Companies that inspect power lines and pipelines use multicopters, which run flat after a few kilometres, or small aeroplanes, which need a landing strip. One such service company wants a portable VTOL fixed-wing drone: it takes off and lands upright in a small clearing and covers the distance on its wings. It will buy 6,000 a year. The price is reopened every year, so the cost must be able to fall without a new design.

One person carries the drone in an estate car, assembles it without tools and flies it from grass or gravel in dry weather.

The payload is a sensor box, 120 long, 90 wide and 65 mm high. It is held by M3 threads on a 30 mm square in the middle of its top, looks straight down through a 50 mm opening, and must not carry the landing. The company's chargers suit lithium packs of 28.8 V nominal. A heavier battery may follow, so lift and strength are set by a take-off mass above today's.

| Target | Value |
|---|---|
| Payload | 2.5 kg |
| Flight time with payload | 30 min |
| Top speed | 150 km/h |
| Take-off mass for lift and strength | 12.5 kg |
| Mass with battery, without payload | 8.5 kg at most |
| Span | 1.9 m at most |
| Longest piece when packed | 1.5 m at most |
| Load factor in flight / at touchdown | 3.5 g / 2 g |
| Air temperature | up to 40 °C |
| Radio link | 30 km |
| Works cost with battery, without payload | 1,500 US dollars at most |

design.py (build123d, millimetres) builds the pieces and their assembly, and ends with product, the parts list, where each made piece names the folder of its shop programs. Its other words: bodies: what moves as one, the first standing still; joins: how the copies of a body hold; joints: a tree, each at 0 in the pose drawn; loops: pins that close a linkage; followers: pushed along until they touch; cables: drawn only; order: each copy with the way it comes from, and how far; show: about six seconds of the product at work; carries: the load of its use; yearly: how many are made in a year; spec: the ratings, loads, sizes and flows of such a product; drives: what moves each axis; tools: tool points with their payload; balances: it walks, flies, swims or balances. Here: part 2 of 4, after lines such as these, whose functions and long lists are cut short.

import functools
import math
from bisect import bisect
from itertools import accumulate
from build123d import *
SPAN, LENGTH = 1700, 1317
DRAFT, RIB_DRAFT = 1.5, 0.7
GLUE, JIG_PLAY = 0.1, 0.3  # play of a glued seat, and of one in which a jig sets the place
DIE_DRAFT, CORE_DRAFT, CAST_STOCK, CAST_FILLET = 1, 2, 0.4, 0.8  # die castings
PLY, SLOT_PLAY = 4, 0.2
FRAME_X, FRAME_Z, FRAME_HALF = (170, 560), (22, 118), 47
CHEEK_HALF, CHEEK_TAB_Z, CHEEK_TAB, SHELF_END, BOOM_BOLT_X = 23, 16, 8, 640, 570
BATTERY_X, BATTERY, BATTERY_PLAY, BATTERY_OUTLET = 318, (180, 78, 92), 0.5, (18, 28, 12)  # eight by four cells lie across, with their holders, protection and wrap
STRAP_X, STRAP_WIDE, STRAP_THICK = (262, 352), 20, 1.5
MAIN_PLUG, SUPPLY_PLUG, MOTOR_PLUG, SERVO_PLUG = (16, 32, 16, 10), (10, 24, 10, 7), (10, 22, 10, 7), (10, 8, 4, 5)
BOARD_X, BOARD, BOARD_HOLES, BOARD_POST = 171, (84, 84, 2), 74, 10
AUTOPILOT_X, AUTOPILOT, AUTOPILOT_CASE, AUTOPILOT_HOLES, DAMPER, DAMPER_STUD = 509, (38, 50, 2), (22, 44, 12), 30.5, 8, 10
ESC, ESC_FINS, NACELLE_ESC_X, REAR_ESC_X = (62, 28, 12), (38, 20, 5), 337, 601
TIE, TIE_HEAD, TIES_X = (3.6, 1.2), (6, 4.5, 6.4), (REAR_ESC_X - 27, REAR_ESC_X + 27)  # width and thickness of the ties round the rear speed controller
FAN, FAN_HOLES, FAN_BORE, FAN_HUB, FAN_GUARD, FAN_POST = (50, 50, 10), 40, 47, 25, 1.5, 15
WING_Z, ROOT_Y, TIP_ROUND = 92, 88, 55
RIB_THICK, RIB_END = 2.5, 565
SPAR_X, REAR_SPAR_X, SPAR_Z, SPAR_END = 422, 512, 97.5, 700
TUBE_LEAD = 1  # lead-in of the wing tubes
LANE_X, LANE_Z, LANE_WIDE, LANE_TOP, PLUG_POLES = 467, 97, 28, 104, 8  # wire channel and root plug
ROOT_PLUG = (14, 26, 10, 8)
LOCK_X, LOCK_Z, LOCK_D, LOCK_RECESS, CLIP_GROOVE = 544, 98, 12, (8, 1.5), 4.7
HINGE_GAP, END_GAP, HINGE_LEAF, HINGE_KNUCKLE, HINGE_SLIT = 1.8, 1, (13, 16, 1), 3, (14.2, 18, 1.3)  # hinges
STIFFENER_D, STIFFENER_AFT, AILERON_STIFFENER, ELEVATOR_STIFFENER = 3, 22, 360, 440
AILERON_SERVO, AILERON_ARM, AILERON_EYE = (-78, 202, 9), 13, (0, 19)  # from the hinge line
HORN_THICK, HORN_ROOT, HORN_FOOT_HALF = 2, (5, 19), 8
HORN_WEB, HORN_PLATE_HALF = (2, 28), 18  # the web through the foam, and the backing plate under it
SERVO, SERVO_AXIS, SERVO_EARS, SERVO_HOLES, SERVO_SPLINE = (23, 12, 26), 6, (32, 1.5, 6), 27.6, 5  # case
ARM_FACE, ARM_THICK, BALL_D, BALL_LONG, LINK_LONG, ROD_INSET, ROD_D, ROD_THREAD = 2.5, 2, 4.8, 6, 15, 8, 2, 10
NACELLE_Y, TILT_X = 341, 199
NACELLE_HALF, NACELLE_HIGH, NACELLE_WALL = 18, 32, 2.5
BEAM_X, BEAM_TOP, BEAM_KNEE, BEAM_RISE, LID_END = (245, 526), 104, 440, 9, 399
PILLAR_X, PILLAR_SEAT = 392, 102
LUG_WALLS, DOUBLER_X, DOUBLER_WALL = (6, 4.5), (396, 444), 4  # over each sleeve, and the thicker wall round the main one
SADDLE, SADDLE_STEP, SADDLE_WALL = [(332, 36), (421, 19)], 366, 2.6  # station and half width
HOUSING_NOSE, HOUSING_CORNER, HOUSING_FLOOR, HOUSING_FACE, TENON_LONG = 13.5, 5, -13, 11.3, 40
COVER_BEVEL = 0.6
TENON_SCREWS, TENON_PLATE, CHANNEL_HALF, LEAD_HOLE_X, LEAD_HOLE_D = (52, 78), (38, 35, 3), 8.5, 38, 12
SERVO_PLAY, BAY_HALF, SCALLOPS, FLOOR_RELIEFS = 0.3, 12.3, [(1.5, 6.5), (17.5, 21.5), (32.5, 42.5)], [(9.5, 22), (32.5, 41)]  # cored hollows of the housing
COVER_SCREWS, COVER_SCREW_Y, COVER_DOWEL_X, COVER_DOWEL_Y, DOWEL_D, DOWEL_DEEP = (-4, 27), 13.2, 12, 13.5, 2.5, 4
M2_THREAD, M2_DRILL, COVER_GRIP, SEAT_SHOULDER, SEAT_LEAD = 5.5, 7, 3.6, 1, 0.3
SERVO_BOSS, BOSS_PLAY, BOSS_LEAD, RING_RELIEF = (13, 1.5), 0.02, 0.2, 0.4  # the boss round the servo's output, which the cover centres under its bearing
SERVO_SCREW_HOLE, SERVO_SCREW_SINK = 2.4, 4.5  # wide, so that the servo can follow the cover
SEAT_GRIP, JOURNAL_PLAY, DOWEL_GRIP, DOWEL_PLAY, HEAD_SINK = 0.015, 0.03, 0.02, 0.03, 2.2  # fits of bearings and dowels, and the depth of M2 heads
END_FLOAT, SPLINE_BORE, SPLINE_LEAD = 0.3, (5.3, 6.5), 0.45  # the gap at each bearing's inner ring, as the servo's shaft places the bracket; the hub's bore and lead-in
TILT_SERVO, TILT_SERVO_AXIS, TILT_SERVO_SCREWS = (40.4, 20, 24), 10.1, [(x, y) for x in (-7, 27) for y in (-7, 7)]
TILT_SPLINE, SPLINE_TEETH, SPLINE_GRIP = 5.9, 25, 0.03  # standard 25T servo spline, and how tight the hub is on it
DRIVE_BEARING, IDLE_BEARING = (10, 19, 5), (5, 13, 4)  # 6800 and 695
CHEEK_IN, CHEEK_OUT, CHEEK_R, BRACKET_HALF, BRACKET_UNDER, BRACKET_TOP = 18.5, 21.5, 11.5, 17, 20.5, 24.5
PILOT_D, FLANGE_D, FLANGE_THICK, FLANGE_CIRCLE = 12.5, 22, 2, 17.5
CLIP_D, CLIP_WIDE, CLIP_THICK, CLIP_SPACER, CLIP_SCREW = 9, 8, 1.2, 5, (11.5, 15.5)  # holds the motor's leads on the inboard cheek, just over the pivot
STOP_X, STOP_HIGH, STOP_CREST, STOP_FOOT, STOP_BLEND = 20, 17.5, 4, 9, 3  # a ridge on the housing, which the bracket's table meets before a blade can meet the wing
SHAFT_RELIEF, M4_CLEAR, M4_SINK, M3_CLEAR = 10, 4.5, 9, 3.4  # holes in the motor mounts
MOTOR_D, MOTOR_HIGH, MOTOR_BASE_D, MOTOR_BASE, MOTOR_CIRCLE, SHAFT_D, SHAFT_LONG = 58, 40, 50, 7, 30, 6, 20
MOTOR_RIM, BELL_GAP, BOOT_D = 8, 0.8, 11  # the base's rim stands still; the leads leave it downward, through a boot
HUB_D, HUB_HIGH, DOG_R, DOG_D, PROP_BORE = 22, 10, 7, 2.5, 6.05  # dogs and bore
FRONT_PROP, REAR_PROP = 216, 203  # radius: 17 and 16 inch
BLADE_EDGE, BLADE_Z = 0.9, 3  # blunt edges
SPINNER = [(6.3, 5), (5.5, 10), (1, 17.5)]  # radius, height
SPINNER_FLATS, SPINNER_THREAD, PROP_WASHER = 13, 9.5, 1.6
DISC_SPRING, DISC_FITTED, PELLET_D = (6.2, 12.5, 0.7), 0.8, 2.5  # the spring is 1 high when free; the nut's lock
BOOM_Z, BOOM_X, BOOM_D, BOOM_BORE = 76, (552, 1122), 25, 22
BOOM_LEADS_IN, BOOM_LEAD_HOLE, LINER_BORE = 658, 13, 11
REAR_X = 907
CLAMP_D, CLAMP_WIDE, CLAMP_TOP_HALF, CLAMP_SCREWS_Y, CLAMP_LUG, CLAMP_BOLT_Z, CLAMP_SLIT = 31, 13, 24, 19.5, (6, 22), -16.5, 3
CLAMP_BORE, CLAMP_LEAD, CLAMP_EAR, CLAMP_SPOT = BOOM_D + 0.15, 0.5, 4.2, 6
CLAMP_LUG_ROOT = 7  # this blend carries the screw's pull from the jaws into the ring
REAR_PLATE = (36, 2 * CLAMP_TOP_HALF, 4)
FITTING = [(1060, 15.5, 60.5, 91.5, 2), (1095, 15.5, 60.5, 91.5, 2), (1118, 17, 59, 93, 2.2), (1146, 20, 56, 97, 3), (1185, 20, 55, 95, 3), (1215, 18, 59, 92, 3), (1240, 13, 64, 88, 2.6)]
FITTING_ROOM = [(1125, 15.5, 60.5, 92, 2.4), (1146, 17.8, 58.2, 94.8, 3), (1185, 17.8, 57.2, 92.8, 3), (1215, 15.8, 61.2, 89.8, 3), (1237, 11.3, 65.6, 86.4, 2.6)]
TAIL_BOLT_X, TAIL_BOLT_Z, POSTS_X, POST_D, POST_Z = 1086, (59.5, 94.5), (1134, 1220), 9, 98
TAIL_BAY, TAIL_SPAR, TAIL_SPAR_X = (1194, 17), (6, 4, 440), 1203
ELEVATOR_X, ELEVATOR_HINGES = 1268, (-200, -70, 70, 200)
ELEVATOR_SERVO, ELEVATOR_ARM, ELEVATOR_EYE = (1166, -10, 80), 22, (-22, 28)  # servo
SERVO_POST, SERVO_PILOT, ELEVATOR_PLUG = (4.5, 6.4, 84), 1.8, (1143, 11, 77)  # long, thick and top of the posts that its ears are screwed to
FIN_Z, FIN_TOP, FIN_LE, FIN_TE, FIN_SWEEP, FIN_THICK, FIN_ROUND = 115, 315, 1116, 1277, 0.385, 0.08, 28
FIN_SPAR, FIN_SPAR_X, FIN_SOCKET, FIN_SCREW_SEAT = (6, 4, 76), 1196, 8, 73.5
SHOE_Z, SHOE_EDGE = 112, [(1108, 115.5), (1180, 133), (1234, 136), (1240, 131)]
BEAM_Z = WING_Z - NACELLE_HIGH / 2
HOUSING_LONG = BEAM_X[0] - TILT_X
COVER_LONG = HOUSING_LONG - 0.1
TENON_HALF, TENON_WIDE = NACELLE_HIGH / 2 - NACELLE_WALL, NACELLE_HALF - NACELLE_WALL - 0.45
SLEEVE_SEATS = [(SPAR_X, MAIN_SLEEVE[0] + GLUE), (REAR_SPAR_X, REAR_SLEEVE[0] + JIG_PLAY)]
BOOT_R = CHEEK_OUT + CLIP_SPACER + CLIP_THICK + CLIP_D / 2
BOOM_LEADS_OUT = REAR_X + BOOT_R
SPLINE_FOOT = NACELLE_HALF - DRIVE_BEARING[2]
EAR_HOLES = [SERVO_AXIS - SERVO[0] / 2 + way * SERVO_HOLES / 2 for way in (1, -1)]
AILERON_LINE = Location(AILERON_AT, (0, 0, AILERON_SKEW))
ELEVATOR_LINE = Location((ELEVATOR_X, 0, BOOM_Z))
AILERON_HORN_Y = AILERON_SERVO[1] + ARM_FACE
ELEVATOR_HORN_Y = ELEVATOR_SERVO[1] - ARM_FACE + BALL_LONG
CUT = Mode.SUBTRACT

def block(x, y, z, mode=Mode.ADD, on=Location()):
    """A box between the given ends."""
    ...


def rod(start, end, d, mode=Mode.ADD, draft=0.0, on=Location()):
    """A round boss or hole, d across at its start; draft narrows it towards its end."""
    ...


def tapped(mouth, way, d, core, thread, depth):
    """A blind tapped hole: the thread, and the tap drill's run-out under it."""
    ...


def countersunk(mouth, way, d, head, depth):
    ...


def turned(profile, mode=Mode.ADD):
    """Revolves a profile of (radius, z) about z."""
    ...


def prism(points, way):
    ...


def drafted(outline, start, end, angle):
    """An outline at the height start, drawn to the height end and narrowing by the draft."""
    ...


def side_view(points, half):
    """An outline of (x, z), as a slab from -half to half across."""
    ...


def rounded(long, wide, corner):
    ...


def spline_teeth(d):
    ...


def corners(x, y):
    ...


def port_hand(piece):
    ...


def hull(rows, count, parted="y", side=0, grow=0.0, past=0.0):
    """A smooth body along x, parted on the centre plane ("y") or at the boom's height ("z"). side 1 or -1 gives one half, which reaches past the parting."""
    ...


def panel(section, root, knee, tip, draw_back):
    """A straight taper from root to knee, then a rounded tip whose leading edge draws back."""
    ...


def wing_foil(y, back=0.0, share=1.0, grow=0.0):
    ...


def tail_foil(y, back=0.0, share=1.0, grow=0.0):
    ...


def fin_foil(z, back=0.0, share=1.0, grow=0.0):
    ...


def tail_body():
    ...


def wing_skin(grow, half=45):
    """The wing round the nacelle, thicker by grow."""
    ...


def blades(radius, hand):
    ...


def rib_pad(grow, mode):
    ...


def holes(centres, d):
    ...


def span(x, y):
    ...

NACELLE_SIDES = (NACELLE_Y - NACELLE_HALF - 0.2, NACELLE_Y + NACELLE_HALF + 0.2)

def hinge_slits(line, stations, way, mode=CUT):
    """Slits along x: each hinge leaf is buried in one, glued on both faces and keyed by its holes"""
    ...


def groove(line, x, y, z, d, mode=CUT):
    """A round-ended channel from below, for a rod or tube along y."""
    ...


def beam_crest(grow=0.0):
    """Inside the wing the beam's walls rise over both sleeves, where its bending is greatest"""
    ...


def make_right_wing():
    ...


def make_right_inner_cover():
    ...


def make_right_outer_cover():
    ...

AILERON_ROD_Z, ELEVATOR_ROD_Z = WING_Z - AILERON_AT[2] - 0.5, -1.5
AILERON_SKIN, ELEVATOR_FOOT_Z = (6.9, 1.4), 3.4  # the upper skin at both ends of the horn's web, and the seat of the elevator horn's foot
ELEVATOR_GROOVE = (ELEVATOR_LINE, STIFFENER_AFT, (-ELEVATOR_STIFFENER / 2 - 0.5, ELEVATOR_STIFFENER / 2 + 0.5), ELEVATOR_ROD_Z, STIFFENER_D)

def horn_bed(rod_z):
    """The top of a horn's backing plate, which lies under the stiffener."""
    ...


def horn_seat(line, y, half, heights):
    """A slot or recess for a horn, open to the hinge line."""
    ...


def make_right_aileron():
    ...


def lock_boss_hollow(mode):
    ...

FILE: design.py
@functools.cache
def make_right_root_rib():
    inner = FRAME_HALF + PLY
    with BuildPart() as rib:
        extrude(Face(wing_foil(ROOT_Y)), RIB_THICK, (0, 1, 0))
        block((RIB_END - GLUE, LENGTH), (0, 100), (0, 200), CUT)
        rib_pad(0, Mode.ADD)
        rod((LOCK_X, ROOT_Y, LOCK_Z), (LOCK_X, inner, LOCK_Z), LOCK_D + 0.5, draft=RIB_DRAFT)  # reaches the frame, where a thumb screw draws it in
        lock_boss_hollow(CUT)
        rod((LOCK_X, inner, LOCK_Z), (LOCK_X, inner + LOCK_RECESS[1], LOCK_Z), LOCK_RECESS[0], CUT)  # for the screw's clip
        rod((LOCK_X, inner, LOCK_Z), (LOCK_X, inner + LOCK_RECESS[1] + 9, LOCK_Z), 5, CUT)
        for x, d in SLEEVE_SEATS:
            rod((x, 0, SPAR_Z), (x, 100, SPAR_Z), d, CUT)
        with BuildSketch(Plane.XZ):
            with Locations((LANE_X, LANE_Z)):
                Rectangle(ROOT_PLUG[1] + JIG_PLAY, ROOT_PLUG[2] + JIG_PLAY)
        extrude(amount=-100, mode=CUT)
    return rib.part


@functools.cache
def make_right_saddle():
    (front, wide), (back, narrow) = SADDLE
    with BuildPart() as saddle:
        add(wing_skin(SADDLE_WALL + GLUE))
        with BuildSketch(Plane.XY.offset(WING_Z + 3)):
            Polygon((front, NACELLE_Y - wide), (back, NACELLE_Y - narrow), (back, NACELLE_Y + narrow), (front, NACELLE_Y + wide), align=None)
        extrude(amount=35, taper=1, mode=Mode.INTERSECT)
        add(wing_skin(GLUE, 50), mode=CUT)
        with BuildSketch(Plane.XY.offset(WING_Z)):  # straddles the beam
            span((front - 10, SADDLE_STEP), NACELLE_SIDES)
        extrude(amount=35, taper=-1, mode=CUT)
        rod((PILLAR_X, NACELLE_Y, 117.2), (PILLAR_X, NACELLE_Y, BEAM_Z + NACELLE_HIGH), 6.2, draft=1)
        rod((PILLAR_X, NACELLE_Y, WING_Z), (PILLAR_X, NACELLE_Y, 116.2), 2.4, CUT)
    return saddle.part


def make_left_wing():
    return port_hand(make_right_wing())


def make_left_inner_cover():
    return port_hand(make_right_inner_cover())


def make_left_outer_cover():
    return port_hand(make_right_outer_cover())


def make_left_aileron():
    return port_hand(make_right_aileron())


def make_left_root_rib():
    return port_hand(make_right_root_rib())


def make_left_saddle():
    return port_hand(make_right_saddle())


def horn_flange(low, half):
    """A plate to both sides of the horn's web, drafted from it."""
    with BuildSketch(mode=Mode.PRIVATE) as section:
        span(HORN_WEB, (low, low + HORN_THICK))
    add(drafted(section.sketch, 0, -half, RIB_DRAFT))
    add(drafted(section.sketch, HORN_THICK, HORN_THICK + half, RIB_DRAFT))


def horn(eye, shoulder, rod_z, tops):
    """A horn about the hinge line, slid into the surface from the front: its web goes through the foam and forks round the stiffener, and its backing plate lies under both."""
    (front, back), (nose, heel), low = HORN_ROOT, HORN_WEB, horn_bed(rod_z) - HORN_THICK
    with BuildPart() as part:
        with BuildSketch():
            with Locations(eye):
                Circle(3.5)
            with Locations((front + 1, shoulder + 1), (back + 1, shoulder + 1)):
                Circle(1)
            make_hull()
            span(HORN_ROOT, (low, shoulder + 1))
            Polygon((nose, low), (heel, low), (heel, tops[1]), (nose, tops[0]), align=None)
            with Locations((heel, rod_z)):
                SlotCenterToCenter(2 * (heel - STIFFENER_AFT), STIFFENER_D + GLUE, mode=CUT)
            holes([eye], 2.2)
            holes([((front + back) / 2, 0)], 2.5)  # keys it in the glue
        extrude(amount=HORN_THICK)
        horn_flange(low, HORN_PLATE_HALF)
    return part.part


def make_aileron_horn():
    return horn(AILERON_EYE, 8, AILERON_ROD_Z, AILERON_SKIN)


def make_elevator_horn():
    with BuildPart() as footed:
        add(horn(ELEVATOR_EYE, 6.5, ELEVATOR_ROD_Z, [ELEVATOR_FOOT_Z + HORN_THICK] * 2))
        horn_flange(ELEVATOR_FOOT_Z, HORN_FOOT_HALF)
    return footed.part


AILERON_BALLS = [(AILERON_LINE * Pos(x, AILERON_HORN_Y + ARM_THICK + BALL_LONG / 2, z)).position for x, z in ((AILERON_SERVO[0], AILERON_SERVO[2] + AILERON_ARM), AILERON_EYE)]
ELEVATOR_BALLS = [Vector(x, ELEVATOR_HORN_Y - BALL_LONG / 2, z) for x, z in ((ELEVATOR_SERVO[0], ELEVATOR_SERVO[2] + ELEVATOR_ARM), (ELEVATOR_X + ELEVATOR_EYE[0], BOOM_Z + ELEVATOR_EYE[1]))]


def pushrod_length(balls):
    return round((balls[1] - balls[0]).length) - 2 * ROD_INSET


def pushrod(balls):
    """Threaded M2 at both ends."""
    with BuildPart() as wire:
        Cylinder(ROD_D / 2, pushrod_length(balls))
    return wire.part


def make_aileron_pushrod():
    return pushrod(AILERON_BALLS)


def make_elevator_pushrod():
    return pushrod(ELEVATOR_BALLS)


# ---------------------------------------------------------------- nacelle

def beam_envelope(inset, front, top):
    """The beam's drafted trough, inset from its outside."""
    lean = math.tan(math.radians(RIB_DRAFT))
    half = lambda z: NACELLE_HALF - inset + (z - BEAM_TOP) * lean
    low, back = BEAM_Z + inset, BEAM_X[1] - inset
    across = prism([(front - 1, y * half(z), z) for y, z in ((-1, low - 1), (1, low - 1), (1, top + 1), (-1, top + 1))], (back - front + 3, 0, 0))
    along = side_view([(front + (BEAM_TOP - low) * lean, low), (BEAM_KNEE, low), (back - 0.3, low + BEAM_RISE), (back + (top - BEAM_TOP) * lean, top), (front - (top - BEAM_TOP) * lean, top)], 30)
    return across & along


def beam_hollow():
    """The inside of the trough, open to the front; it is narrower round the main sleeve."""
    front, back = DOUBLER_X
    stretch = side_view([(front - 0.6, BEAM_Z), (back + 0.6, BEAM_Z), (back, 121), (front, 121)], 30)
    doublers = stretch - beam_envelope(DOUBLER_WALL, BEAM_X[0], 130).translate((0, 0, -DOUBLER_WALL))
    return beam_envelope(NACELLE_WALL, BEAM_X[0] - 5, 120) - doublers


def beam_bores(mode):
    """Across the beam: the seats of both sleeves, and the window for the leads."""
    for x, d in SLEEVE_SEATS:
        rod((x, -25, SPAR_Z), (x, 25, SPAR_Z), d, mode)
    extrude(Plane.XZ * Pos(LANE_X, LANE_Z) * rounded(LANE_WIDE - 2, 8, 3.5), 25, both=True, mode=mode)


def saddle_screw_well(mode):
    rod((PILLAR_X, 0, BEAM_Z), (PILLAR_X, 0, PILLAR_SEAT), 7.2, mode, 1)


def make_nacelle_beam():
    """A trough that both wing sleeves pass through, so that the rotor's lift goes straight into the spars."""
    with BuildPart() as beam:
        with BuildSketch(Plane.XZ):
            span((BEAM_X[0] - 1, BEAM_X[1] + 1), (BEAM_Z - 1, BEAM_TOP))
            add(beam_crest())
        extrude(amount=25, both=True)
        add(beam_envelope(0, BEAM_X[0], 115), mode=Mode.INTERSECT)
        add(beam_hollow(), mode=CUT)
        rod((PILLAR_X, 0, BEAM_Z + 1), (PILLAR_X, 0, WING_Z + TENON_HALF), 11, draft=1)
        saddle_screw_well(CUT)
        rod((PILLAR_X, 0, BEAM_Z), (PILLAR_X, 0, 120), 3.2, CUT)
        beam_bores(CUT)
        with BuildSketch(Plane.XY.offset(BEAM_Z)):  # screw holes, and a window for the speed controller's fins
            with Locations(*[(TILT_X + x, 0) for x in TENON_SCREWS]):
                Circle(M3_CLEAR / 2)
            with Locations((NACELLE_ESC_X, 0)):
                RectangleRounded(ESC_FINS[0] + 4, ESC_FINS[1] + 2, 3)
        extrude(amount=NACELLE_WALL, mode=CUT)
    return beam.part


def make_tenon_plate():
    """Lies under the beam's whole width and clamps its floor to the tenon, so that the rotor's lift goes into the beam's walls"""
    with BuildPart() as plate:
        with BuildSketch():
            with Locations((sum(TENON_SCREWS) / 2, 0)):
                RectangleRounded(*TENON_PLATE[:2], 3)
            holes([(x, 0) for x in TENON_SCREWS], M3_CLEAR)
        extrude(amount=TENON_PLATE[2])
    return plate.part


def make_nacelle_lid():
    top, under, inner = BEAM_Z + NACELLE_HIGH, WING_Z + TENON_HALF, NACELLE_HALF - NACELLE_WALL
    with BuildPart() as lid:
        with BuildSketch(Plane.XY.offset(BEAM_TOP)):
            span((BEAM_X[0], LID_END), (-NACELLE_HALF, NACELLE_HALF))
        extrude(amount=top - BEAM_TOP, taper=1)
        fillet(lid.edges().filter_by(Axis.X).group_by(Axis.Z)[-1], 3)
        block((0, LENGTH), (-inner, inner), (BEAM_TOP, under), CUT)
        for side in (-1, 1):  # lips that locate it in the beam
            block((BEAM_X[0] + TENON_LONG + 4, LID_END - 4), (side * (inner - 1.6), side * (inner - 0.15)), (BEAM_TOP - 1.5, under))
            block((BEAM_X[0] + TENON_LONG + 4, LID_END - 4), (side * (inner - 1), side * inner), (BEAM_TOP, under))
        for x in (TILT_X + TENON_SCREWS[0], PILLAR_X):
            rod((x, 0, BEAM_TOP), (x, 0, top), 3.4, CUT)
    return lid.part


def housing_outline(long):
    half = NACELLE_HIGH / 2
    with BuildSketch() as outline:
        span((-HOUSING_NOSE, long), (-half, half))
        fillet(outline.vertices().group_by(Axis.X)[0], HOUSING_CORNER)
    return outline.sketch


def bearing_seat(face, way, bearing, relief):
    """A seat with a lead-in, and a shoulder that touches the outer ring only."""
    _, outside, width = bearing
    rod((0, 0, face), (0, 0, face + way * width), outside - SEAT_GRIP, CUT)
    rod((0, 0, face), (0, 0, face + way * SEAT_LEAD), outside + 2 * SEAT_LEAD, CUT, 45)
    rod((0, 0, face), (0, 0, face + way * (width + relief)), outside - 2 * SEAT_SHOULDER, CUT)


COVER_SCREWS_AT = [(x, y) for x in COVER_SCREWS for y in (-COVER_SCREW_Y, COVER_SCREW_Y)]
COVER_DOWELS_AT = [(COVER_DOWEL_X, y) for y in (-COVER_DOWEL_Y, COVER_DOWEL_Y)]
HOUSING_PARTING, HOUSING_END = HOUSING_FACE + CAST_STOCK, HOUSING_LONG + TENON_LONG


def housing_core():
    """The servo's bay, scallops between the screw bosses, the wire channel, and reliefs between the servo's pads."""
    front, half, end = -TILT_SERVO_AXIS - SERVO_PLAY, TILT_SERVO[1] / 2 + SERVO_PLAY, HOUSING_END + 2 * TENON_LONG
    ramp = BAY_HALF - half
    scallops = [point for a, b in SCALLOPS for point in ((a - ramp, half), (a, BAY_HALF), (b, BAY_HALF), (b + ramp, half))]
    side = [(front, half), *scallops[:-1], (SCALLOPS[-1][1], CHANNEL_HALF), (end, CHANNEL_HALF)]
    with BuildSketch() as floor:
        Polygon(*[(x, -y) for x, y in side], *side[::-1], align=None)
        fillet(floor.vertices().filter_by_position(Axis.X, front + 1, end - 1), 1.6)
        fillet(floor.vertices().group_by(Axis.X)[0], 3)
        offset(amount=(NACELLE_HALF - HOUSING_FLOOR) * math.tan(math.radians(CORE_DRAFT)), kind=Kind.INTERSECTION)
    with BuildPart() as core:
        add(drafted(floor.sketch, NACELLE_HALF, HOUSING_FLOOR, CORE_DRAFT))
        fillet(core.edges().group_by(Axis.Z)[0], CAST_FILLET)
        for start, end in FLOOR_RELIEFS:
            add(drafted(Pos((start + end) / 2, 0) * rounded(end - start, 2 * CHANNEL_HALF, 2), HOUSING_FLOOR, HOUSING_FLOOR - 2, 3 * CORE_DRAFT))
        fillet(core.edges().group_by(Axis.Z)[0], CAST_FILLET)
    return core.part


def housing_casting():
    """As it leaves the die: parted at the cover's face, with stock wherever it is machined."""
    _, seat, seat_deep = IDLE_BEARING
    with BuildSketch() as outline:
        add(housing_outline(HOUSING_LONG + 2 * CAST_STOCK + 0.1))
        ramp = [(STOP_CREST / 2, -STOP_HIGH), (STOP_FOOT / 2, -NACELLE_HIGH / 2), (STOP_FOOT / 2, NACELLE_HIGH / 2), (STOP_CREST / 2, STOP_HIGH)]
        with Locations((STOP_X, 0)):
            Polygon(*ramp, *[(-x, -y) for x, y in ramp], align=None)
        fillet(outline.vertices().filter_by_position(Axis.X, STOP_X - STOP_FOOT, STOP_X + STOP_FOOT), STOP_BLEND)
    with BuildSketch() as root:
        span((HOUSING_LONG - CAST_STOCK, HOUSING_END), (-TENON_HALF - 2 * CAST_STOCK, TENON_HALF + 2 * CAST_STOCK))
    with BuildPart() as casting:
        add(drafted(outline.sketch, HOUSING_PARTING, -NACELLE_HALF, DIE_DRAFT))
        fillet(casting.edges().group_by(Axis.Z)[0].filter_by(lambda edge: edge.center().X < HOUSING_LONG), CAST_FILLET)
        add(drafted(root.sketch, HOUSING_PARTING, -TENON_WIDE - CAST_STOCK, DIE_DRAFT))
        add(drafted(root.sketch, HOUSING_PARTING, TENON_WIDE, CORE_DRAFT))
        add(housing_core(), mode=CUT)
        rod((0, 0, -NACELLE_HALF), (0, 0, seat_deep - NACELLE_HALF - CAST_STOCK), seat - 2 * CAST_STOCK, CUT, 2 * CORE_DRAFT)
        rod((0, 0, -NACELLE_HALF), (0, 0, HOUSING_FLOOR), seat - 2 * SEAT_SHOULDER - CAST_STOCK, CUT, 2 * CORE_DRAFT)
    return casting.part


def make_tilt_housing():
    """z is the tilt axis and points to the wing tip. Alike above and below, so that it serves on both sides."""
    with BuildPart() as housing:
        add(housing_casting())
        block((-20, HOUSING_LONG), (-20, 20), (HOUSING_FACE, 20), CUT)
        block((HOUSING_LONG, HOUSING_END), (-20, 20), (-20, -TENON_WIDE), CUT)
        for side in (-1, 1):
            block((HOUSING_LONG, HOUSING_END), (side * TENON_HALF, side * 20), (-20, 20), CUT)
        bearing_seat(-NACELLE_HALF, 1, IDLE_BEARING, 2)
        for x, y in TILT_SERVO_SCREWS:
            rod((x, y, -NACELLE_HALF), (x, y, HOUSING_FLOOR), SERVO_SCREW_HOLE, CUT)
            rod((x, y, -NACELLE_HALF), (x, y, HEAD_SINK - NACELLE_HALF), SERVO_SCREW_SINK, CUT)
        for x, y in COVER_SCREWS_AT:
            tapped((x, y, HOUSING_FACE), (0, 0, -1), 2, 1.6, M2_THREAD, M2_DRILL)
        for x, y in COVER_DOWELS_AT:
            tapped((x, y, HOUSING_FACE), (0, 0, -1), DOWEL_D - DOWEL_GRIP, DOWEL_D - 0.2, DOWEL_DEEP, DOWEL_DEEP + 1)
        rod((LEAD_HOLE_X, 0, -NACELLE_HALF), (LEAD_HOLE_X, 0, 0), LEAD_HOLE_D, CUT)  # the motor's leads come in from the inboard side
        for x in TENON_SCREWS:
            rod((x, -20, 0), (x, 20, 0), 3, CUT)
    return housing.part


def make_housing_cover():
    """The bearing's seat and the pilot of the servo's boss are bored in one set-up, so that the spline stands on the tilt axis."""
    thick = NACELLE_HALF - HOUSING_FACE
    with BuildPart() as cover:
        extrude(housing_outline(COVER_LONG), thick)
        chamfer(cover.edges().group_by(Axis.Z)[-1], COVER_BEVEL)
        bearing_seat(thick, -1, DRIVE_BEARING, RING_RELIEF)
        rod((0, 0, 0), (0, 0, thick), SERVO_BOSS[0], CUT)
        rod((0, 0, 0), (0, 0, BOSS_LEAD), SERVO_BOSS[0] + 2 * BOSS_LEAD, CUT, 45)
        for x, y in COVER_SCREWS_AT:
            rod((x, y, 0), (x, y, thick), 2.2, CUT)
            rod((x, y, COVER_GRIP), (x, y, thick), 4, CUT)
        for x, y in COVER_DOWELS_AT:
            rod((x, y, 0), (x, y, thick), DOWEL_D + DOWEL_PLAY, CUT)
    return cover.part


MOTOR_HOLES = corners(MOTOR_CIRCLE / math.sqrt(2), MOTOR_CIRCLE / math.sqrt(2))  # four M4 on a 30 mm circle
FLANGE_HOLES = corners(FLANGE_CIRCLE / math.sqrt(2), FLANGE_CIRCLE / math.sqrt(2))


def bracket_outline():
    """A cheek: round about the pivot, and widening to the motor's table."""
    reach = math.hypot(BRACKET_HALF, BRACKET_UNDER)
    angle = math.atan2(BRACKET_UNDER, BRACKET_HALF) - math.acos(CHEEK_R / reach)
    x, y = CHEEK_R * math.cos(angle), CHEEK_R * math.sin(angle)
    with BuildSketch() as outline:
        with BuildLine():
            Polyline((x, y), (BRACKET_HALF, BRACKET_UNDER), (BRACKET_HALF, BRACKET_TOP), (-BRACKET_HALF, BRACKET_TOP), (-BRACKET_HALF, BRACKET_UNDER), (-x, y))
            ThreePointArc((-x, y), (0, -CHEEK_R), (x, y))
        make_face()
    return outline.sketch


def bracket_channel(stock=0.0):
    """The section of the extrusion that it is cut from, across and up."""
    with BuildSketch() as section:
        span((-CHEEK_OUT - stock, CHEEK_OUT + stock), (-CHEEK_R - 1, BRACKET_TOP))
        with Locations((0, BRACKET_UNDER)):
            Rectangle(2 * CHEEK_IN, 50, align=(Align.CENTER, Align.MAX), mode=CUT)
        fillet(section.vertices().filter_by_position(Axis.Y, 0, BRACKET_TOP), 1)
    return section.sketch


def make_tilt_bracket():
    with BuildPart() as bracket:
        extrude(Plane.YZ * bracket_channel(), BRACKET_HALF, both=True)
        extrude(Plane.XZ * bracket_outline(), CHEEK_OUT, both=True, mode=Mode.INTERSECT)
        for x, z, d in ((0, 0, PILOT_D), *((x, z, 2) for x, z in FLANGE_HOLES)):
            rod((x, -30, z), (x, 30, z), d, CUT)
        rod((CLIP_SCREW[0], -30, CLIP_SCREW[1]), (CLIP_SCREW[0], 0, CLIP_SCREW[1]), 3, CUT)  # tapped, in the inboard cheek
        rod((0, 0, 0), (0, 0, 30), SHAFT_RELIEF, CUT)
        for x, y in MOTOR_HOLES:
            countersunk((x, y, BRACKET_UNDER), (0, 0, 1), M4_CLEAR, M4_SINK, 5)
    return bracket.part


def trunnion_profile(bore, start, seat):
    """Journal, shoulder at seat, pilot and flange, along the tilt axis from the nacelle's middle. The rotor's lift turns with the journal, so this slides in its bearing."""
    journal, pilot, end = (bore - JOURNAL_PLAY) / 2, PILOT_D / 2 - 0.015, CHEEK_OUT + FLANGE_THICK
    shoulder = [(journal + 1.2, seat), (journal + 1.2, CHEEK_IN), (pilot - 0.3, CHEEK_IN), (pilot, CHEEK_IN + 0.3)] if journal + 2 < pilot else [(pilot - 0.3, seat), (pilot, seat + 0.3)]
    return [(journal - 0.3, start), (journal, start + 0.3), (journal, seat), *shoulder, (pilot, CHEEK_OUT), (FLANGE_D / 2, CHEEK_OUT), (FLANGE_D / 2, end - 0.3), (FLANGE_D / 2 - 0.3, end)]


HUB_PROFILE = trunnion_profile(DRIVE_BEARING[0], SPLINE_FOOT, NACELLE_HALF + END_FLOAT)
PIVOT_PROFILE = trunnion_profile(IDLE_BEARING[0], NACELLE_HALF - IDLE_BEARING[2], NACELLE_HALF + END_FLOAT)


def trunnion(profile):
    turned([(0, profile[0][1]), *profile, (0, profile[-1][1])])
    for x, y in FLANGE_HOLES:
        rod((x, y, CHEEK_OUT), (x, y, 30), 2.2, CUT)


def make_drive_hub():
    """Tight on the servo's spline, like a horn: the M3 centre screw draws it onto the shaft's shoulder with 1 N m. An M4 screw in its place jacks it off."""
    start, r, deep = HUB_PROFILE[0][1], SPLINE_BORE[0] / 2, SPLINE_BORE[1]
    with BuildPart() as hub:
        trunnion(HUB_PROFILE)
        turned([(0, start), (r + SPLINE_LEAD, start), (r, start + SPLINE_LEAD), (r, start + deep), (0, start + deep + r * math.tan(math.radians(20)))], CUT)
        add(prism(spline_teeth(TILT_SPLINE - SPLINE_GRIP), (0, 0, NACELLE_HALF)), mode=CUT)
        rod((0, 0, start), (0, 0, 30), 4, CUT)  # tapped M4
    return hub.part


def make_idle_pivot():
    with BuildPart() as pivot:
        trunnion(PIVOT_PROFILE)
    return pivot.part


# ---------------------------------------------------------------- rotors

def propeller(radius, hand):
    waist = BLADE_Z + BLADE_EDGE / 2
    with BuildPart() as prop:
        add(blades(radius, hand))
        for z in (0, HUB_HIGH):
            rod((0, 0, waist), (0, 0, z), HUB_D, draft=2)
        for k in range(6):  # cored from below; two of the holes take the motor's drive dogs
            at = Vector(DOG_R, 0, 0).rotate(Axis.Z, 60 * k)
            rod(at, at + Vector(0, 0, HUB_HIGH - 2), 3.4 if k % 3 else DOG_D + 0.2, CUT, RIB_DRAFT)
        Cylinder(PROP_BORE / 2, 4 * HUB_HIGH, mode=CUT)
    return prop.part


def make_left_propeller():
    return propeller(FRONT_PROP, -1)


def make_right_propeller():
    return propeller(FRONT_PROP, 1)


def make_rear_propeller():
    return propeller(REAR_PROP, 1)


def make_spinner_nut():
    with BuildPart() as nut:
        with BuildSketch():
            RegularPolygon(SPINNER_FLATS / 2, 6, major_radius=False)
        extrude(amount=SPINNER[0][1])
        with BuildSketch(Plane.XZ):
            with BuildLine():
                ThreePointArc(SPINNER[0], SPINNER[1], SPINNER[2])
                Polyline(SPINNER[2], (0, SPINNER[2][1]), (0, SPINNER[0][1]), SPINNER[0])
            make_face()
        revolve(axis=Axis.Z)
        tapped((0, 0, 0), (0, 0, 1), SHAFT_D, SHAFT_D - 1, SPINNER_THREAD, SPINNER_THREAD + 2)
        rod((0, 0, SPINNER[0][1] / 2), (0, SPINNER_FLATS, SPINNER[0][1] / 2), PELLET_D, CUT)  # for the locking pellet
    return nut.part


def clamp_casting():
    """As it leaves the die: parted across its middle, with stock in the bore and on top. A bridge holds the slit until it is bored."""
    half, deep = CLAMP_LUG
    with BuildSketch() as outline:
        Circle(CLAMP_D / 2)
        span((-CLAMP_TOP_HALF, CLAMP_TOP_HALF), (CLAMP_D / 2 - CLAMP_EAR - CAST_STOCK, CLAMP_D / 2 + 1.5 * CAST_STOCK))
        span((-half - CAST_STOCK, half + CAST_STOCK), (-deep, 0))
        for side, radius in ((1, 1.2), (-1, CLAMP_LUG_ROOT)):  # roots of the ears, and of the lug
            fillet([v for v in outline.vertices() if abs(math.hypot(v.X, v.Y) - CLAMP_D / 2) < 0.01 and side * v.Y > 1], radius)
        fillet(outline.vertices().group_by(Axis.Y)[0], 1.2)
    with BuildSketch() as slit:
        with Locations((0, -deep)):
            SlotCenterToCenter(2 * (deep - CLAMP_D / 2), CLAMP_SLIT - CAST_STOCK, rotation=90)
    with BuildPart() as casting:
        for z in (-CLAMP_WIDE / 2, CLAMP_WIDE / 2):
            add(drafted(outline.sketch, 0, z, CORE_DRAFT))
            add(drafted(slit.sketch, z, 0, 2 * CORE_DRAFT), mode=CUT)
            rod((0, 0, z), (0, 0, 0), BOOM_D - 1.5 * CAST_STOCK, CUT, 2 * CORE_DRAFT)
            rod((0, 0, z), (0, 0, 0), CLAMP_BORE + 2 * CLAMP_LEAD, CUT, 45)  # lead-in
    return casting.part

def make_motor_clamp():
    """A slit collar on the boom, along z; y is up. Its screw is drawn up to 0.6 N m. The motor's plate is screwed on from below, beside the boom."""
    half, deep = CLAMP_LUG
    with BuildPart() as clamp:
        add(clamp_casting())
        block((-CLAMP_D, CLAMP_D), (CLAMP_D / 2, 20), (-10, 10), CUT)
        Cylinder(CLAMP_BORE / 2, 2 * CLAMP_WIDE, mode=CUT)
        block((-CLAMP_SLIT / 2, CLAMP_SLIT / 2), (-deep - 1, 0), (-10, 10), CUT)
        for start, end, d in ((-half - 2, 0, 3), (0, half, M3_CLEAR), (half, CLAMP_TOP_HALF, CLAMP_SPOT)):
            rod((start, CLAMP_BOLT_Z, 0), (end, CLAMP_BOLT_Z, 0), d, CUT)
        rod((0, 0, 0), (0, CLAMP_D, 0), 3, CUT)  # tapped: this screw's tip stands in a hole of the boom, and sets the rotor's station and direction
        for x in (-CLAMP_SCREWS_Y, CLAMP_SCREWS_Y):
            rod((x, 0, 0), (x, CLAMP_D / 2, 0), M3_CLEAR, CUT)
            rod((x, 0, 0), (x, CLAMP_D / 2 - CLAMP_EAR, 0), CLAMP_SPOT, CUT)
    return clamp.part


def make_rear_motor_plate():
    long, wide, thick = REAR_PLATE
    with BuildPart() as plate:
        with BuildSketch():
            RectangleRounded(long, wide, 7)
            Circle(SHAFT_RELIEF / 2, mode=CUT)
            holes([(0, y) for y in (-CLAMP_SCREWS_Y, CLAMP_SCREWS_Y)], 3)  # tapped M3
        extrude(amount=thick)
        for x, y in MOTOR_HOLES:
            countersunk((x, y, 0), (0, 0, 1), M4_CLEAR, M4_SINK, thick)
    return plate.part


# ---------------------------------------------------------------- tail

def fitting_seats(mode):
    rod((FITTING[0][0] - 1, 0, BOOM_Z), (BOOM_X[1], 0, BOOM_Z), BOOM_D + GLUE, mode)
    rod((FITTING[0][0], 0, BOOM_Z), (FITTING_ROOM[0][0] + 1, 0, BOOM_Z), BOOM_BORE, mode)
    add(Solid.extrude(Face(tail_foil(0, grow=GLUE)).translate((0, -25, 0)), (0, 50, 0)), mode=mode)


def fin_screw_holes(mode):
    for x in POSTS_X:
        rod((x, 0, BOOM_Z), (x, 0, POST_Z), 3.9, mode, RIB_DRAFT)


def fin_screw_wells(mode):
    for x in POSTS_X:
        rod((x, 0, 50), (x, 0, FIN_SCREW_SEAT), 7, mode, 1)


@functools.cache
def fitting_mid_wall():
    return hull(FITTING_ROOM, 10, "z", grow=0.8)


def fitting_pillar(x, side, d):
    """A drafted pillar from the wall to the seam, d across at the seam."""
    with BuildPart(mode=Mode.PRIVATE) as pillar:
        rod((x, 0, BOOM_Z), (x, 0, BOOM_Z + 25 * side), d, draft=-1)
    add(pillar.part & fitting_mid_wall())


def fitting_shell(side):
    """One half of the tail fitting: it closes on the boom's end and on the tailplane."""
    with BuildPart() as shell:
        add(hull(FITTING, 16, "z", side))
        front, back = FITTING_ROOM[0][0] + 0.1, FITTING_ROOM[-1][0] - 0.1
        drafted_ends = side_view([(front, BOOM_Z - side), (front + 0.6, BOOM_Z + 30 * side), (back - 0.6, BOOM_Z + 30 * side), (back, BOOM_Z - side)], 30)
        add(hull(FITTING_ROOM, 10, "z", side, past=0.5) & drafted_ends, mode=CUT)
        fitting_seats(CUT)
    return shell.part


ARM_SLOT_Y = (ELEVATOR_SERVO[1] - ARM_FACE - ARM_THICK - 0.7, ELEVATOR_SERVO[1] - ARM_FACE + 0.7)


def make_upper_tail_fitting():
    with BuildPart() as upper:
        add(fitting_shell(1))
        rod((TAIL_BOLT_X, 0, BOOM_Z + BOOM_D / 2 + 1), (TAIL_BOLT_X, 0, TAIL_BOLT_Z[1]), 7.5, draft=2)
        rod((TAIL_BOLT_X, 0, BOOM_Z), (TAIL_BOLT_X, 0, 120), 3.3, CUT)
        for x, roof in zip(POSTS_X, (93.5, 90)):
            rod((x, 0, roof), (x, 0, POST_Z), POST_D - 0.5, draft=1)
            fitting_pillar(x, 1, 7.2)
        fin_screw_holes(CUT)
        with BuildSketch(Plane.XY.offset(BOOM_Z + 9)):  # slot for the servo's arm
            span((ELEVATOR_SERVO[0] - 12, ELEVATOR_SERVO[0] + 12), ARM_SLOT_Y)
        extrude(amount=20, taper=-1, mode=CUT)
    return upper.part


def fitting_rib(x, y, top):
    """A drafted rib or post, from its top down to the lower fitting's wall."""
    with BuildPart(mode=Mode.PRIVATE) as rib:
        with BuildSketch(Plane.XY.offset(top)):
            span(x, y)
        extrude(amount=-30, taper=-RIB_DRAFT)
    add(rib.part & fitting_mid_wall())


EAR_Y = ELEVATOR_SERVO[1] + SERVO_EARS[2] + SERVO_EARS[1]
SERVO_PILOTS = [(ELEVATOR_SERVO[0] - x, EAR_Y, ELEVATOR_SERVO[2]) for x in EAR_HOLES]


def lower_fitting_moulding():
    """The servo lies on two ribs between two posts, which a web joins"""
    (long, thick, top), bed = SERVO_POST, ELEVATOR_SERVO[2] - SERVO[1] / 2
    front, back, face = ELEVATOR_SERVO[0] - SERVO_AXIS - 0.2, ELEVATOR_SERVO[0] - SERVO_AXIS + SERVO[0] + 0.2, EAR_Y + (top - bed) * math.tan(math.radians(RIB_DRAFT))
    with BuildPart() as lower:
        add(fitting_shell(-1))
        rod((TAIL_BOLT_X, 0, BOOM_Z - BOOM_D / 2 - 1), (TAIL_BOLT_X, 0, TAIL_BOLT_Z[0]), 7.5, draft=2)
        rod((TAIL_BOLT_X, 0, BOOM_Z), (TAIL_BOLT_X, 0, 40), 3.3, CUT)
        for x in POSTS_X:  # hollow pillars for the fin's screws
            fitting_pillar(x, -1, 9.8)
            rod((x, 0, 50), (x, 0, BOOM_Z), 3.4, CUT)
        fin_screw_wells(CUT)
        for x in ((front - long, front), (back, back + long)):
            fitting_rib(x, (face, face + thick), top)
        fitting_rib((front - 1, back + 1), (0.2, 1.4), bed)
        for x in (front + 4, back - 4):
            fitting_rib((x - 0.6, x + 0.6), (-8, 8), bed)
        x, y, z = ELEVATOR_PLUG
        fitting_rib((x - SERVO_PLUG[0] + 1, x - 1), (y - 0.8, y + 0.8), z - SERVO_PLUG[2] / 2)  # carries the socket of the servo's plug
    return lower.part


def make_lower_tail_fitting():
    with BuildPart() as lower:
        add(lower_fitting_moulding())
        for mouth in SERVO_PILOTS:
            rod(mouth, Vector(mouth) + (0, SERVO_POST[1] + 1, 0), SERVO_PILOT, CUT)
    return lower.part


def make_tailplane():
    with BuildPart() as tail:
        add(tail_body())
        block((-HINGE_GAP, 100), (-SPAN, SPAN), (-30, 30), CUT, ELEVATOR_LINE)
        block((0, TAIL_BAY[0]), (-TAIL_BAY[1], TAIL_BAY[1]), (0, 200), CUT)  # room for the servo
        rod((POSTS_X[1], 0, 0), (POSTS_X[1], 0, 200), 10.6, CUT)
        groove(Location(), TAIL_SPAR_X, (-TAIL_SPAR[2] / 2 - 0.5, TAIL_SPAR[2] / 2 + 0.5), BOOM_Z - 2, TAIL_SPAR[0])
        hinge_slits(ELEVATOR_LINE, ELEVATOR_HINGES, -1)
    return tail.part


def make_elevator():
    with BuildPart() as elevator:
        add(tail_body())
        block((HINGE_GAP, 100), (-SPAN, SPAN), (-30, 30), Mode.INTERSECT, ELEVATOR_LINE)
        hinge_slits(ELEVATOR_LINE, ELEVATOR_HINGES, 1)
        groove(*ELEVATOR_GROOVE)
        horn_seat(ELEVATOR_LINE, ELEVATOR_HORN_Y, 0, (-30, 30))
        horn_seat(ELEVATOR_LINE, ELEVATOR_HORN_Y, HORN_PLATE_HALF, (-30, horn_bed(ELEVATOR_ROD_Z)))
        horn_seat(ELEVATOR_LINE, ELEVATOR_HORN_Y, HORN_FOOT_HALF, (ELEVATOR_FOOT_Z, 30))
    return elevator.part


def fin_spar_hole(mode):
    rod((FIN_SPAR_X, 0, FIN_Z), (FIN_SPAR_X, 0, FIN_Z + FIN_SPAR[2] - FIN_SOCKET + 0.5), FIN_SPAR[0] + GLUE, mode)


def make_fin():
    with BuildPart() as fin:
        add(panel(fin_foil, FIN_Z, FIN_TOP - FIN_ROUND, FIN_TOP, 22))
        fin_spar_hole(CUT)
    return fin.part


def make_fin_shoe():
    root = lambda z, grow: fin_foil(FIN_Z, grow=grow).translate((0, 0, z - FIN_Z))
    with BuildPart() as shoe:
        add(Solid.make_loft([root(SHOE_Z, 2.6), root(138, 2.1)]))
        add(side_view([(SHOE_EDGE[0][0], SHOE_Z - 1), *SHOE_EDGE, (SHOE_EDGE[-1][0] + 0.3, SHOE_Z - 1)], 20), mode=Mode.INTERSECT)
        add(Solid.make_loft([root(FIN_Z, GLUE), root(140, 0.5)]), mode=CUT)
        for x in POSTS_X:
            rod((x, 0, SHOE_Z), (x, 0, POST_Z), POST_D, draft=1)
            rod((x, 0, POST_Z), (x, 0, POST_Z + 6), 4, CUT)  # for a heat-set insert
            rod((x, 0, POST_Z + 6), (x, 0, SHOE_Z + 1), 3.4, CUT, RIB_DRAFT)
        rod((FIN_SPAR_X, 0, SHOE_Z), (FIN_SPAR_X, 0, FIN_Z - FIN_SOCKET - 2), POST_D + 0.6, draft=1)
        rod((FIN_SPAR_X, 0, FIN_Z - FIN_SOCKET), (FIN_SPAR_X, 0, FIN_Z + 1), FIN_SPAR[0] + GLUE, CUT, -RIB_DRAFT)
    return shoe.part


# ---------------------------------------------------------------- bought pieces, to catalogue sizes

def screw(d, length, head, high, kind="cap"):
    """Its origin is the face that bears on the work, and its shank points to -z."""
    r, tip = d / 2, [(0, -length), (0.38 * d, -length), (d / 2, 0.12 * d - length)]
    top = 0 if kind == "countersunk" else high
    with BuildPart() as part:
        if kind == "countersunk":
            turned([*tip, (r, -high), (head / 2, 0), (0, 0)])
        elif kind == "cap":
            turned([*tip, (r, 0), (head / 2, 0), (head / 2, 0.9 * high), (0.45 * head, high), (0, high)])
        else:
            rim, crown = (0.15, 0.4 * d) if kind == "button" else (0.45, 0.6 * d)
            with BuildSketch(Plane.XZ):
                with BuildLine():
                    Polyline((crown, high), (0, high), *tip, (r, 0), (head / 2, 0), (head / 2, rim * high))
                    SagittaArc((head / 2, rim * high), (crown, high), -0.07 * d)
                make_face()
            revolve(axis=Axis.Z)
        with BuildSketch(Plane.XY.offset(top)):
            if kind == "pan":
                Rectangle(d, 0.25 * d)
                Rectangle(0.25 * d, d)
            else:
                RegularPolygon(0.31 * d, 6, major_radius=False)
        extrude(amount=-0.55 * high, mode=CUT)
    return part.part


def ring(bore, outside, high):
    with BuildPart() as part:
        turned([(bore / 2, 0), (outside / 2, 0), (outside / 2, high), (bore / 2, high)])
    return part.part


def hexagon(bore, flats, high, collar=0.0):
    """A nut or a stand-off; collar is the height of a lock nut's nylon ring."""
    with BuildPart() as part:
        with BuildSketch():
            RegularPolygon(flats / 2, 6, major_radius=False)
        extrude(amount=high)
        if collar:
            rod((0, 0, high), (0, 0, high + collar), 0.94 * flats)
        rod((0, 0, 0), (0, 0, high + collar), bore, CUT)
    return part.part


def carbon_tube(outside, bore, length):
    return ring(bore, outside, length)


def wing_tube(outside, bore, length):
    r = outside / 2
    with BuildPart() as tube:
        turned([(bore / 2, 0), (r - TUBE_LEAD, 0), (r, 2 * TUBE_LEAD), (r, length - 2 * TUBE_LEAD), (r - TUBE_LEAD, length), (bore / 2, length)])
    return tube.part


def make_carbon_rod(length):
    with BuildPart() as part:
        Cylinder(STIFFENER_D / 2, length)
    return part.part


def make_boom():
    """Roll-wrapped carbon tube, which its supplier cuts and drills to order."""
    with BuildPart() as boom:
        rod((BOOM_X[0], 0, 0), (BOOM_X[1], 0, 0), BOOM_D)
        rod((BOOM_X[0], 0, 0), (BOOM_X[1], 0, 0), BOOM_BORE, CUT)
        rod((BOOM_BOLT_X, -20, 0), (BOOM_BOLT_X, 20, 0), 4.1, CUT)
        rod((TAIL_BOLT_X, 0, -20), (TAIL_BOLT_X, 0, 20), 3.1, CUT)
        rod((REAR_X, 0, 0), (REAR_X, 0, 20), 3.1, CUT)
        rod((BOOM_LEADS_IN, 0, 0), (BOOM_LEADS_IN, 0, -20), BOOM_LEAD_HOLE, CUT)
        rod((BOOM_LEADS_OUT, 0, 0), (BOOM_LEADS_OUT, 0, 20), BOOM_LEAD_HOLE, CUT)
    return boom.part


def make_lead_liner():
    """Rubber tube that lines a lead hole of the boom, trimmed flush so that the boom still passes its ring and clamp"""
    with BuildPart() as liner:
        rod((-BOOM_D, 0, 0), (BOOM_D, 0, 0), BOOM_D)
        rod((-BOOM_D, 0, 0), (BOOM_D, 0, 0), BOOM_BORE, CUT)
        add(ring(LINER_BORE, BOOM_LEAD_HOLE - GLUE, BOOM_D), mode=Mode.INTERSECT)
    return liner.part


def make_motor_base():
    r, foot = MOTOR_D / 2, MOTOR_BASE_D / 2
    with BuildPart() as base:
        turned([(0, 0), (foot, 0), (foot, 3), (r - 1, 4), (r, 5), (r, MOTOR_RIM), (foot, MOTOR_RIM), (foot, MOTOR_BASE), (0, MOTOR_BASE)])
        with BuildSketch():  # boot of the leads
            with Locations(((foot + BOOT_R) / 2 + 1, 0)):
                SlotCenterToCenter(BOOT_R - foot - 2, BOOT_D)
        extrude(amount=MOTOR_BASE)
        with BuildSketch():  # cooling air
            with PolarLocations(foot - 7.5, 4):
                SlotOverall(12, 6, rotation=90)
        extrude(amount=MOTOR_BASE, mode=CUT)
        rod((0, 0, 0), (0, 0, MOTOR_HIGH - 6), 20)  # bearing tube
        rod((0, 0, 0), (0, 0, MOTOR_HIGH), 8.1, CUT)
        for x, y in MOTOR_HOLES:
            rod((x, y, 0), (x, y, MOTOR_BASE), 4, CUT)
    return base.part


def make_motor_windings():
    with BuildPart() as stator:
        turned([(10, 11), (13, 11), (13, 8), (23, 8), (23, 11), (25, 11), (25, 31), (23, 31), (23, 34), (13, 34), (13, 31), (10, 31)])
        with PolarLocations(20, 12):
            Box(13, 1.6, 2 * MOTOR_HIGH, mode=CUT)  # twelve coils
    return stator.part


def make_motor_bell():
    r, top, skirt = MOTOR_D / 2, MOTOR_HIGH, MOTOR_RIM + BELL_GAP
    with BuildPart() as bell:
        turned([(0, 1), (4, 1), (4, top - 5), (25.3, top - 5), (25.3, skirt), (r, skirt), (r, top - 8), (r - 0.4, top - 7.6), (r, top - 7.2),
                (r, top - 4), (r - 2.5, top - 1.5), (HUB_D / 2 + 1, top - 1.5), (HUB_D / 2, top), (SHAFT_D / 2, top), (SHAFT_D / 2, top + SHAFT_LONG), (0, top + SHAFT_LONG)])
        with BuildSketch(Plane.XY.offset(top - 5)):  # air windows between six spokes
            with PolarLocations(18.5, 6, 30):
                RectangleRounded(10, 12, 3)
        extrude(amount=5, mode=CUT)
        for x in (-DOG_R, DOG_R):
            rod((x, 0, top), (x, 0, top + 4), DOG_D)  # drive dogs
    return bell.part


def make_tilt_servo_case():
    long, wide, high = TILT_SERVO
    top = HOUSING_FLOOR + high
    with BuildPart() as case:
        with BuildSketch(Plane.XY.offset(HOUSING_FLOOR)):
            with Locations((long / 2 - TILT_SERVO_AXIS, 0)):
                RectangleRounded(long, wide, 3)
        extrude(amount=high)
        fillet(case.edges().group_by(Axis.Z)[0], 1)
        rod((0, 0, top), (0, 0, top + SERVO_BOSS[1]), SERVO_BOSS[0] - BOSS_PLAY)  # turned with the seats of the output's bearings
        rod((0, 0, top - 4), (0, 0, top + SERVO_BOSS[1]), 7.6, CUT)
        for x, y in TILT_SERVO_SCREWS:
            rod((x, y, HOUSING_FLOOR), (x, y, HOUSING_FLOOR + 5), 2, CUT)
    return case.part


def make_tilt_servo_output():
    with BuildPart() as output:
        rod((0, 0, SPLINE_FOOT - 5.9), (0, 0, SPLINE_FOOT), 7.5)
        add(prism(spline_teeth(TILT_SPLINE), (0, 0, 4)).translate((0, 0, SPLINE_FOOT)))
        rod((0, 0, SPLINE_FOOT - 2.5), (0, 0, 30), 3, CUT)
    return output.part


def make_surface_servo_case():
    long, thick, high = SERVO
    ears, ear_thick, ear_down = SERVO_EARS
    middle = SERVO_AXIS - long / 2
    with BuildPart() as case:
        block((SERVO_AXIS - long, SERVO_AXIS), (-thick / 2, thick / 2), (-high, 0))
        fillet(case.edges().filter_by(Axis.Z), 1)
        block((middle - ears / 2, middle + ears / 2), (-thick / 2, thick / 2), (-ear_down - ear_thick, -ear_down))
        rod((0, 0, 0), (0, 0, 0.8), 10)
        rod((0, 0, -3), (0, 0, 1), SERVO_SPLINE + 1.1, CUT)
        for x in EAR_HOLES:
            rod((x, 0, -high), (x, 0, 0), 2.3, CUT)
    return case.part


def make_surface_servo_output():
    with BuildPart() as output:
        rod((0, 0, -2.9), (0, 0, 1.2), SERVO_SPLINE + 1)
        add(prism(spline_teeth(SERVO_SPLINE), (0, 0, 2.3)).translate((0, 0, 1.2)))
        rod((0, 0, -1.5), (0, 0, 5), 2, CUT)
    return output.part


def make_servo_arm(reach):
    with BuildPart() as arm:
        with BuildSketch(Plane.XY.offset(ARM_FACE)):
            Circle(3.6)
            with Locations((reach, 0)):
                Circle(2.5)
            make_hull()
        extrude(amount=ARM_THICK)
        rod((0, 0, 1.2), (0, 0, ARM_FACE + 1), 7)
        add(prism(spline_teeth(SERVO_SPLINE + 0.04), (0, 0, 3.5)), mode=CUT)
        rod((0, 0, 0), (0, 0, 6), 2.2, CUT)
        rod((reach, 0, 0), (reach, 0, 6), 2, CUT)
    return arm.part


def make_link_ball():
    with BuildPart() as ball:
        Sphere(BALL_D / 2)
        Cylinder(1.6, BALL_LONG)
        Cylinder(1.05, BALL_LONG, mode=CUT)
    return ball.part


def make_link_eye():
    with BuildPart() as eye:
        Cylinder(3.3, 2.8)
        rod((4, 0, 0), (LINK_LONG, 0, 0), 3.8)
        block((2, 5), (-1.3, 1.3), (-1.3, 1.3))
        Sphere(BALL_D / 2 + 0.03, mode=CUT)
        rod((ROD_INSET - 1.5, 0, 0), (LINK_LONG, 0, 0), ROD_D, CUT)
    return eye.part


def hinge_leaf(way, knuckles):
    long, wide, thick = HINGE_LEAF
    block((way * 1.7, way * long), (-wide / 2, wide / 2), (-thick / 2, thick / 2))
    for ends in knuckles:
        block((0, way * 2), ends, (-thick / 2, thick / 2))
        rod((0, ends[0], 0), (0, ends[1], 0), HINGE_KNUCKLE)
    for y in (-5, 0, 5):
        rod((way * 9, y, -1), (way * 9, y, 1), 2, CUT)


def make_fixed_leaf():
    half = HINGE_LEAF[1] / 2
    with BuildPart() as leaf:
        hinge_leaf(-1, [(-half, -3.1), (3.1, half)])
        rod((0, -half, 0), (0, half, 0), 1)
    return leaf.part


def make_moving_leaf():
    with BuildPart() as leaf:
        hinge_leaf(1, [(-3, 3)])
        rod((0, -4, 0), (0, 4, 0), 1.06, CUT)
    return leaf.part


def module(size, corner=1.5):
    """A cased or sleeved unit that stands on z = 0."""
    with BuildPart() as unit:
        with BuildSketch():
            RectangleRounded(*size[:2], corner)
        extrude(amount=size[2])
    return unit.part


def plug_nose(size, play=0.0):
    """Two cut corners key it."""
    _, wide, high, deep = size
    w, h, key = wide / 2 - 0.15 * high + play, 0.37 * high + play, high / 5
    return prism([(0, -w, -h), (0, w, -h), (0, w, h - key), (0, w - key, h), (0, key - w, h), (0, -w, h - key)], (deep, 0, 0))


CONTACT_GRIP = -0.01
ESC_MOUTHS = [Pos(-ESC[0] / 2, 0, ESC[2] / 2), Pos(ESC[0] / 2, 0, ESC[2] / 2) * Rot(0, 0, 180)]  # motor, supply


def make_speed_controller():
    with BuildPart() as esc:
        add(module(ESC))
        with Locations((0, 0, ESC[2])):
            with GridLocations(0, (ESC_FINS[1] - 2) / 4, 1, 5):
                Box(ESC_FINS[0], 2, 2 * ESC_FINS[2], mode=CUT)  # fins of the heat sink
        for mouth, size in zip(ESC_MOUTHS, (MOTOR_PLUG, SUPPLY_PLUG)):
            add(mouth * plug_nose(size, CONTACT_GRIP), mode=CUT)
    return esc.part


def make_controller_tie():
    """Closed round the rear speed controller and its shelf."""
    (width, thick), wide, high = TIE, ESC[1], ESC[2] + PLY
    with BuildPart() as tie:
        with BuildSketch(Plane.YZ):
            with Locations((0, high / 2)):
                RectangleRounded(wide + 2 * thick, high + 2 * thick, thick)
                Rectangle(wide, high, mode=CUT)
        extrude(amount=width / 2, both=True)
        with Locations((0, -(wide + TIE_HEAD[1]) / 2, ESC[2] / 2)):
            Box(*TIE_HEAD)
    return tie.part


def make_fan_frame():
    """The air leaves past the motor's struts, at z = 0."""
    with BuildPart() as frame:
        with BuildSketch():
            RectangleRounded(*FAN[:2], 4)
            Circle(FAN_BORE / 2, mode=CUT)
            holes(corners(FAN_HOLES, FAN_HOLES), M3_CLEAR)
        extrude(amount=FAN[2])
        with BuildSketch():
            Circle(FAN_HUB / 2)
            with PolarLocations((FAN_HUB + FAN_BORE) / 4, 3):
                Rectangle((FAN_BORE - FAN_HUB) / 2 + 2, 3)
            Circle(1.53, mode=CUT)
        extrude(amount=2)
    return frame.part


def make_fan_rotor():
    low, high = 2.4, FAN[2] - 0.8
    with BuildPart() as rotor:
        with Locations((0, 0, (low + high) / 2)):
            with PolarLocations((FAN_HUB + FAN_BORE) / 4 - 1.5, 7):
                Box((FAN_BORE - FAN_HUB) / 2, 9, 0.8, rotation=(38, 0, 0))
        rod((0, 0, low), (0, 0, high), FAN_HUB)
        rod((0, 0, 0.2), (0, 0, low), 3)
    return rotor.part


def make_fan_guard():
    with BuildPart() as guard:
        with BuildSketch():
            RectangleRounded(*FAN[:2], 4)
            for d in (FAN_BORE, FAN_BORE - 12.5):
                Circle(d / 2, mode=CUT)
                Circle(d / 2 - 5)
            Rectangle(FAN[0], 1.5)
            Rectangle(1.5, FAN[1])
            holes(corners(FAN_HOLES, FAN_HOLES), M3_CLEAR)
        extrude(amount=FAN_GUARD)
    return guard.part


def make_battery():
    (long, _, high), (out_long, out_wide, out_high) = BATTERY, BATTERY_OUTLET
    with BuildPart() as pack:
        add(module(BATTERY, 3))
        block((-long / 2, out_long - long / 2), (-out_wide / 2, out_wide / 2), (high, high + out_high))  # outlet of the leads
    return pack.part


def make_battery_strap():
    wide, high = BATTERY[1], BATTERY[2] + PLY
    with BuildPart() as strap:
        with BuildSketch(Plane.YZ):
            with Locations((0, high / 2)):
                RectangleRounded(wide + 2 * STRAP_THICK, high + 2 * STRAP_THICK, STRAP_THICK)
                Rectangle(wide, high, mode=CUT)
        extrude(amount=STRAP_WIDE / 2, both=True)
    return strap.part


def plug(size):
    """It meets its socket on x = 0, and lies towards -x."""
    long, wide, high, _ = size
    with BuildPart() as body:
        block((-long, 0), (-wide / 2, wide / 2), (-high / 2, high / 2))
        add(plug_nose(size))
        chamfer(body.edges().group_by(Axis.X)[-1], high / 10)  # lead-in
    return body.part


def socket(size, poles=0.0, pin=0.0):
    """With pins, it stands on the power board."""
    long, wide, high, _ = size
    with BuildPart() as body:
        block((0, long), (-wide / 2, wide / 2), (-high / 2, high / 2))
        add(plug_nose(size, CONTACT_GRIP), mode=CUT)
        for y in (-poles, poles) if pin else ():
            rod((long, y, 0), (long + BOARD[2] + 1, y, 0), pin)
    return body.part


def make_autopilot():
    with BuildPart() as unit:
        add(module(AUTOPILOT, 3))
        add(module(AUTOPILOT_CASE).translate((0, 0, AUTOPILOT[2])))
        for x, y in corners(AUTOPILOT_HOLES, AUTOPILOT_HOLES):
            rod((x, y, 0), (x, y, AUTOPILOT[2]), 3.3, CUT)
        with Locations(*[(x, 0, AUTOPILOT[2] + AUTOPILOT_CASE[2]) for x in (-6, -2, 2, 6)]):
            Box(1.5, 32, 2, mode=CUT)
    return unit.part


def make_damper():
    with BuildPart() as damper:
        turned([(0, -DAMPER_STUD), (1.5, -DAMPER_STUD), (1.5, 0), (3.5, 0), (3.5, 2), (2.8, DAMPER / 2), (3.5, DAMPER - 2), (3.5, DAMPER), (1.5, DAMPER), (1.5, DAMPER - 4), (0, DAMPER - 4)])
    return damper.part


def make_antenna():
    with BuildPart() as antenna:
        turned([(0, -14), (3, -14), (3, 0), (4.2, 0), (4.2, 3), (5, 3.5), (5, 8.5), (3.8, 10), (0, 10)])
    return antenna.part
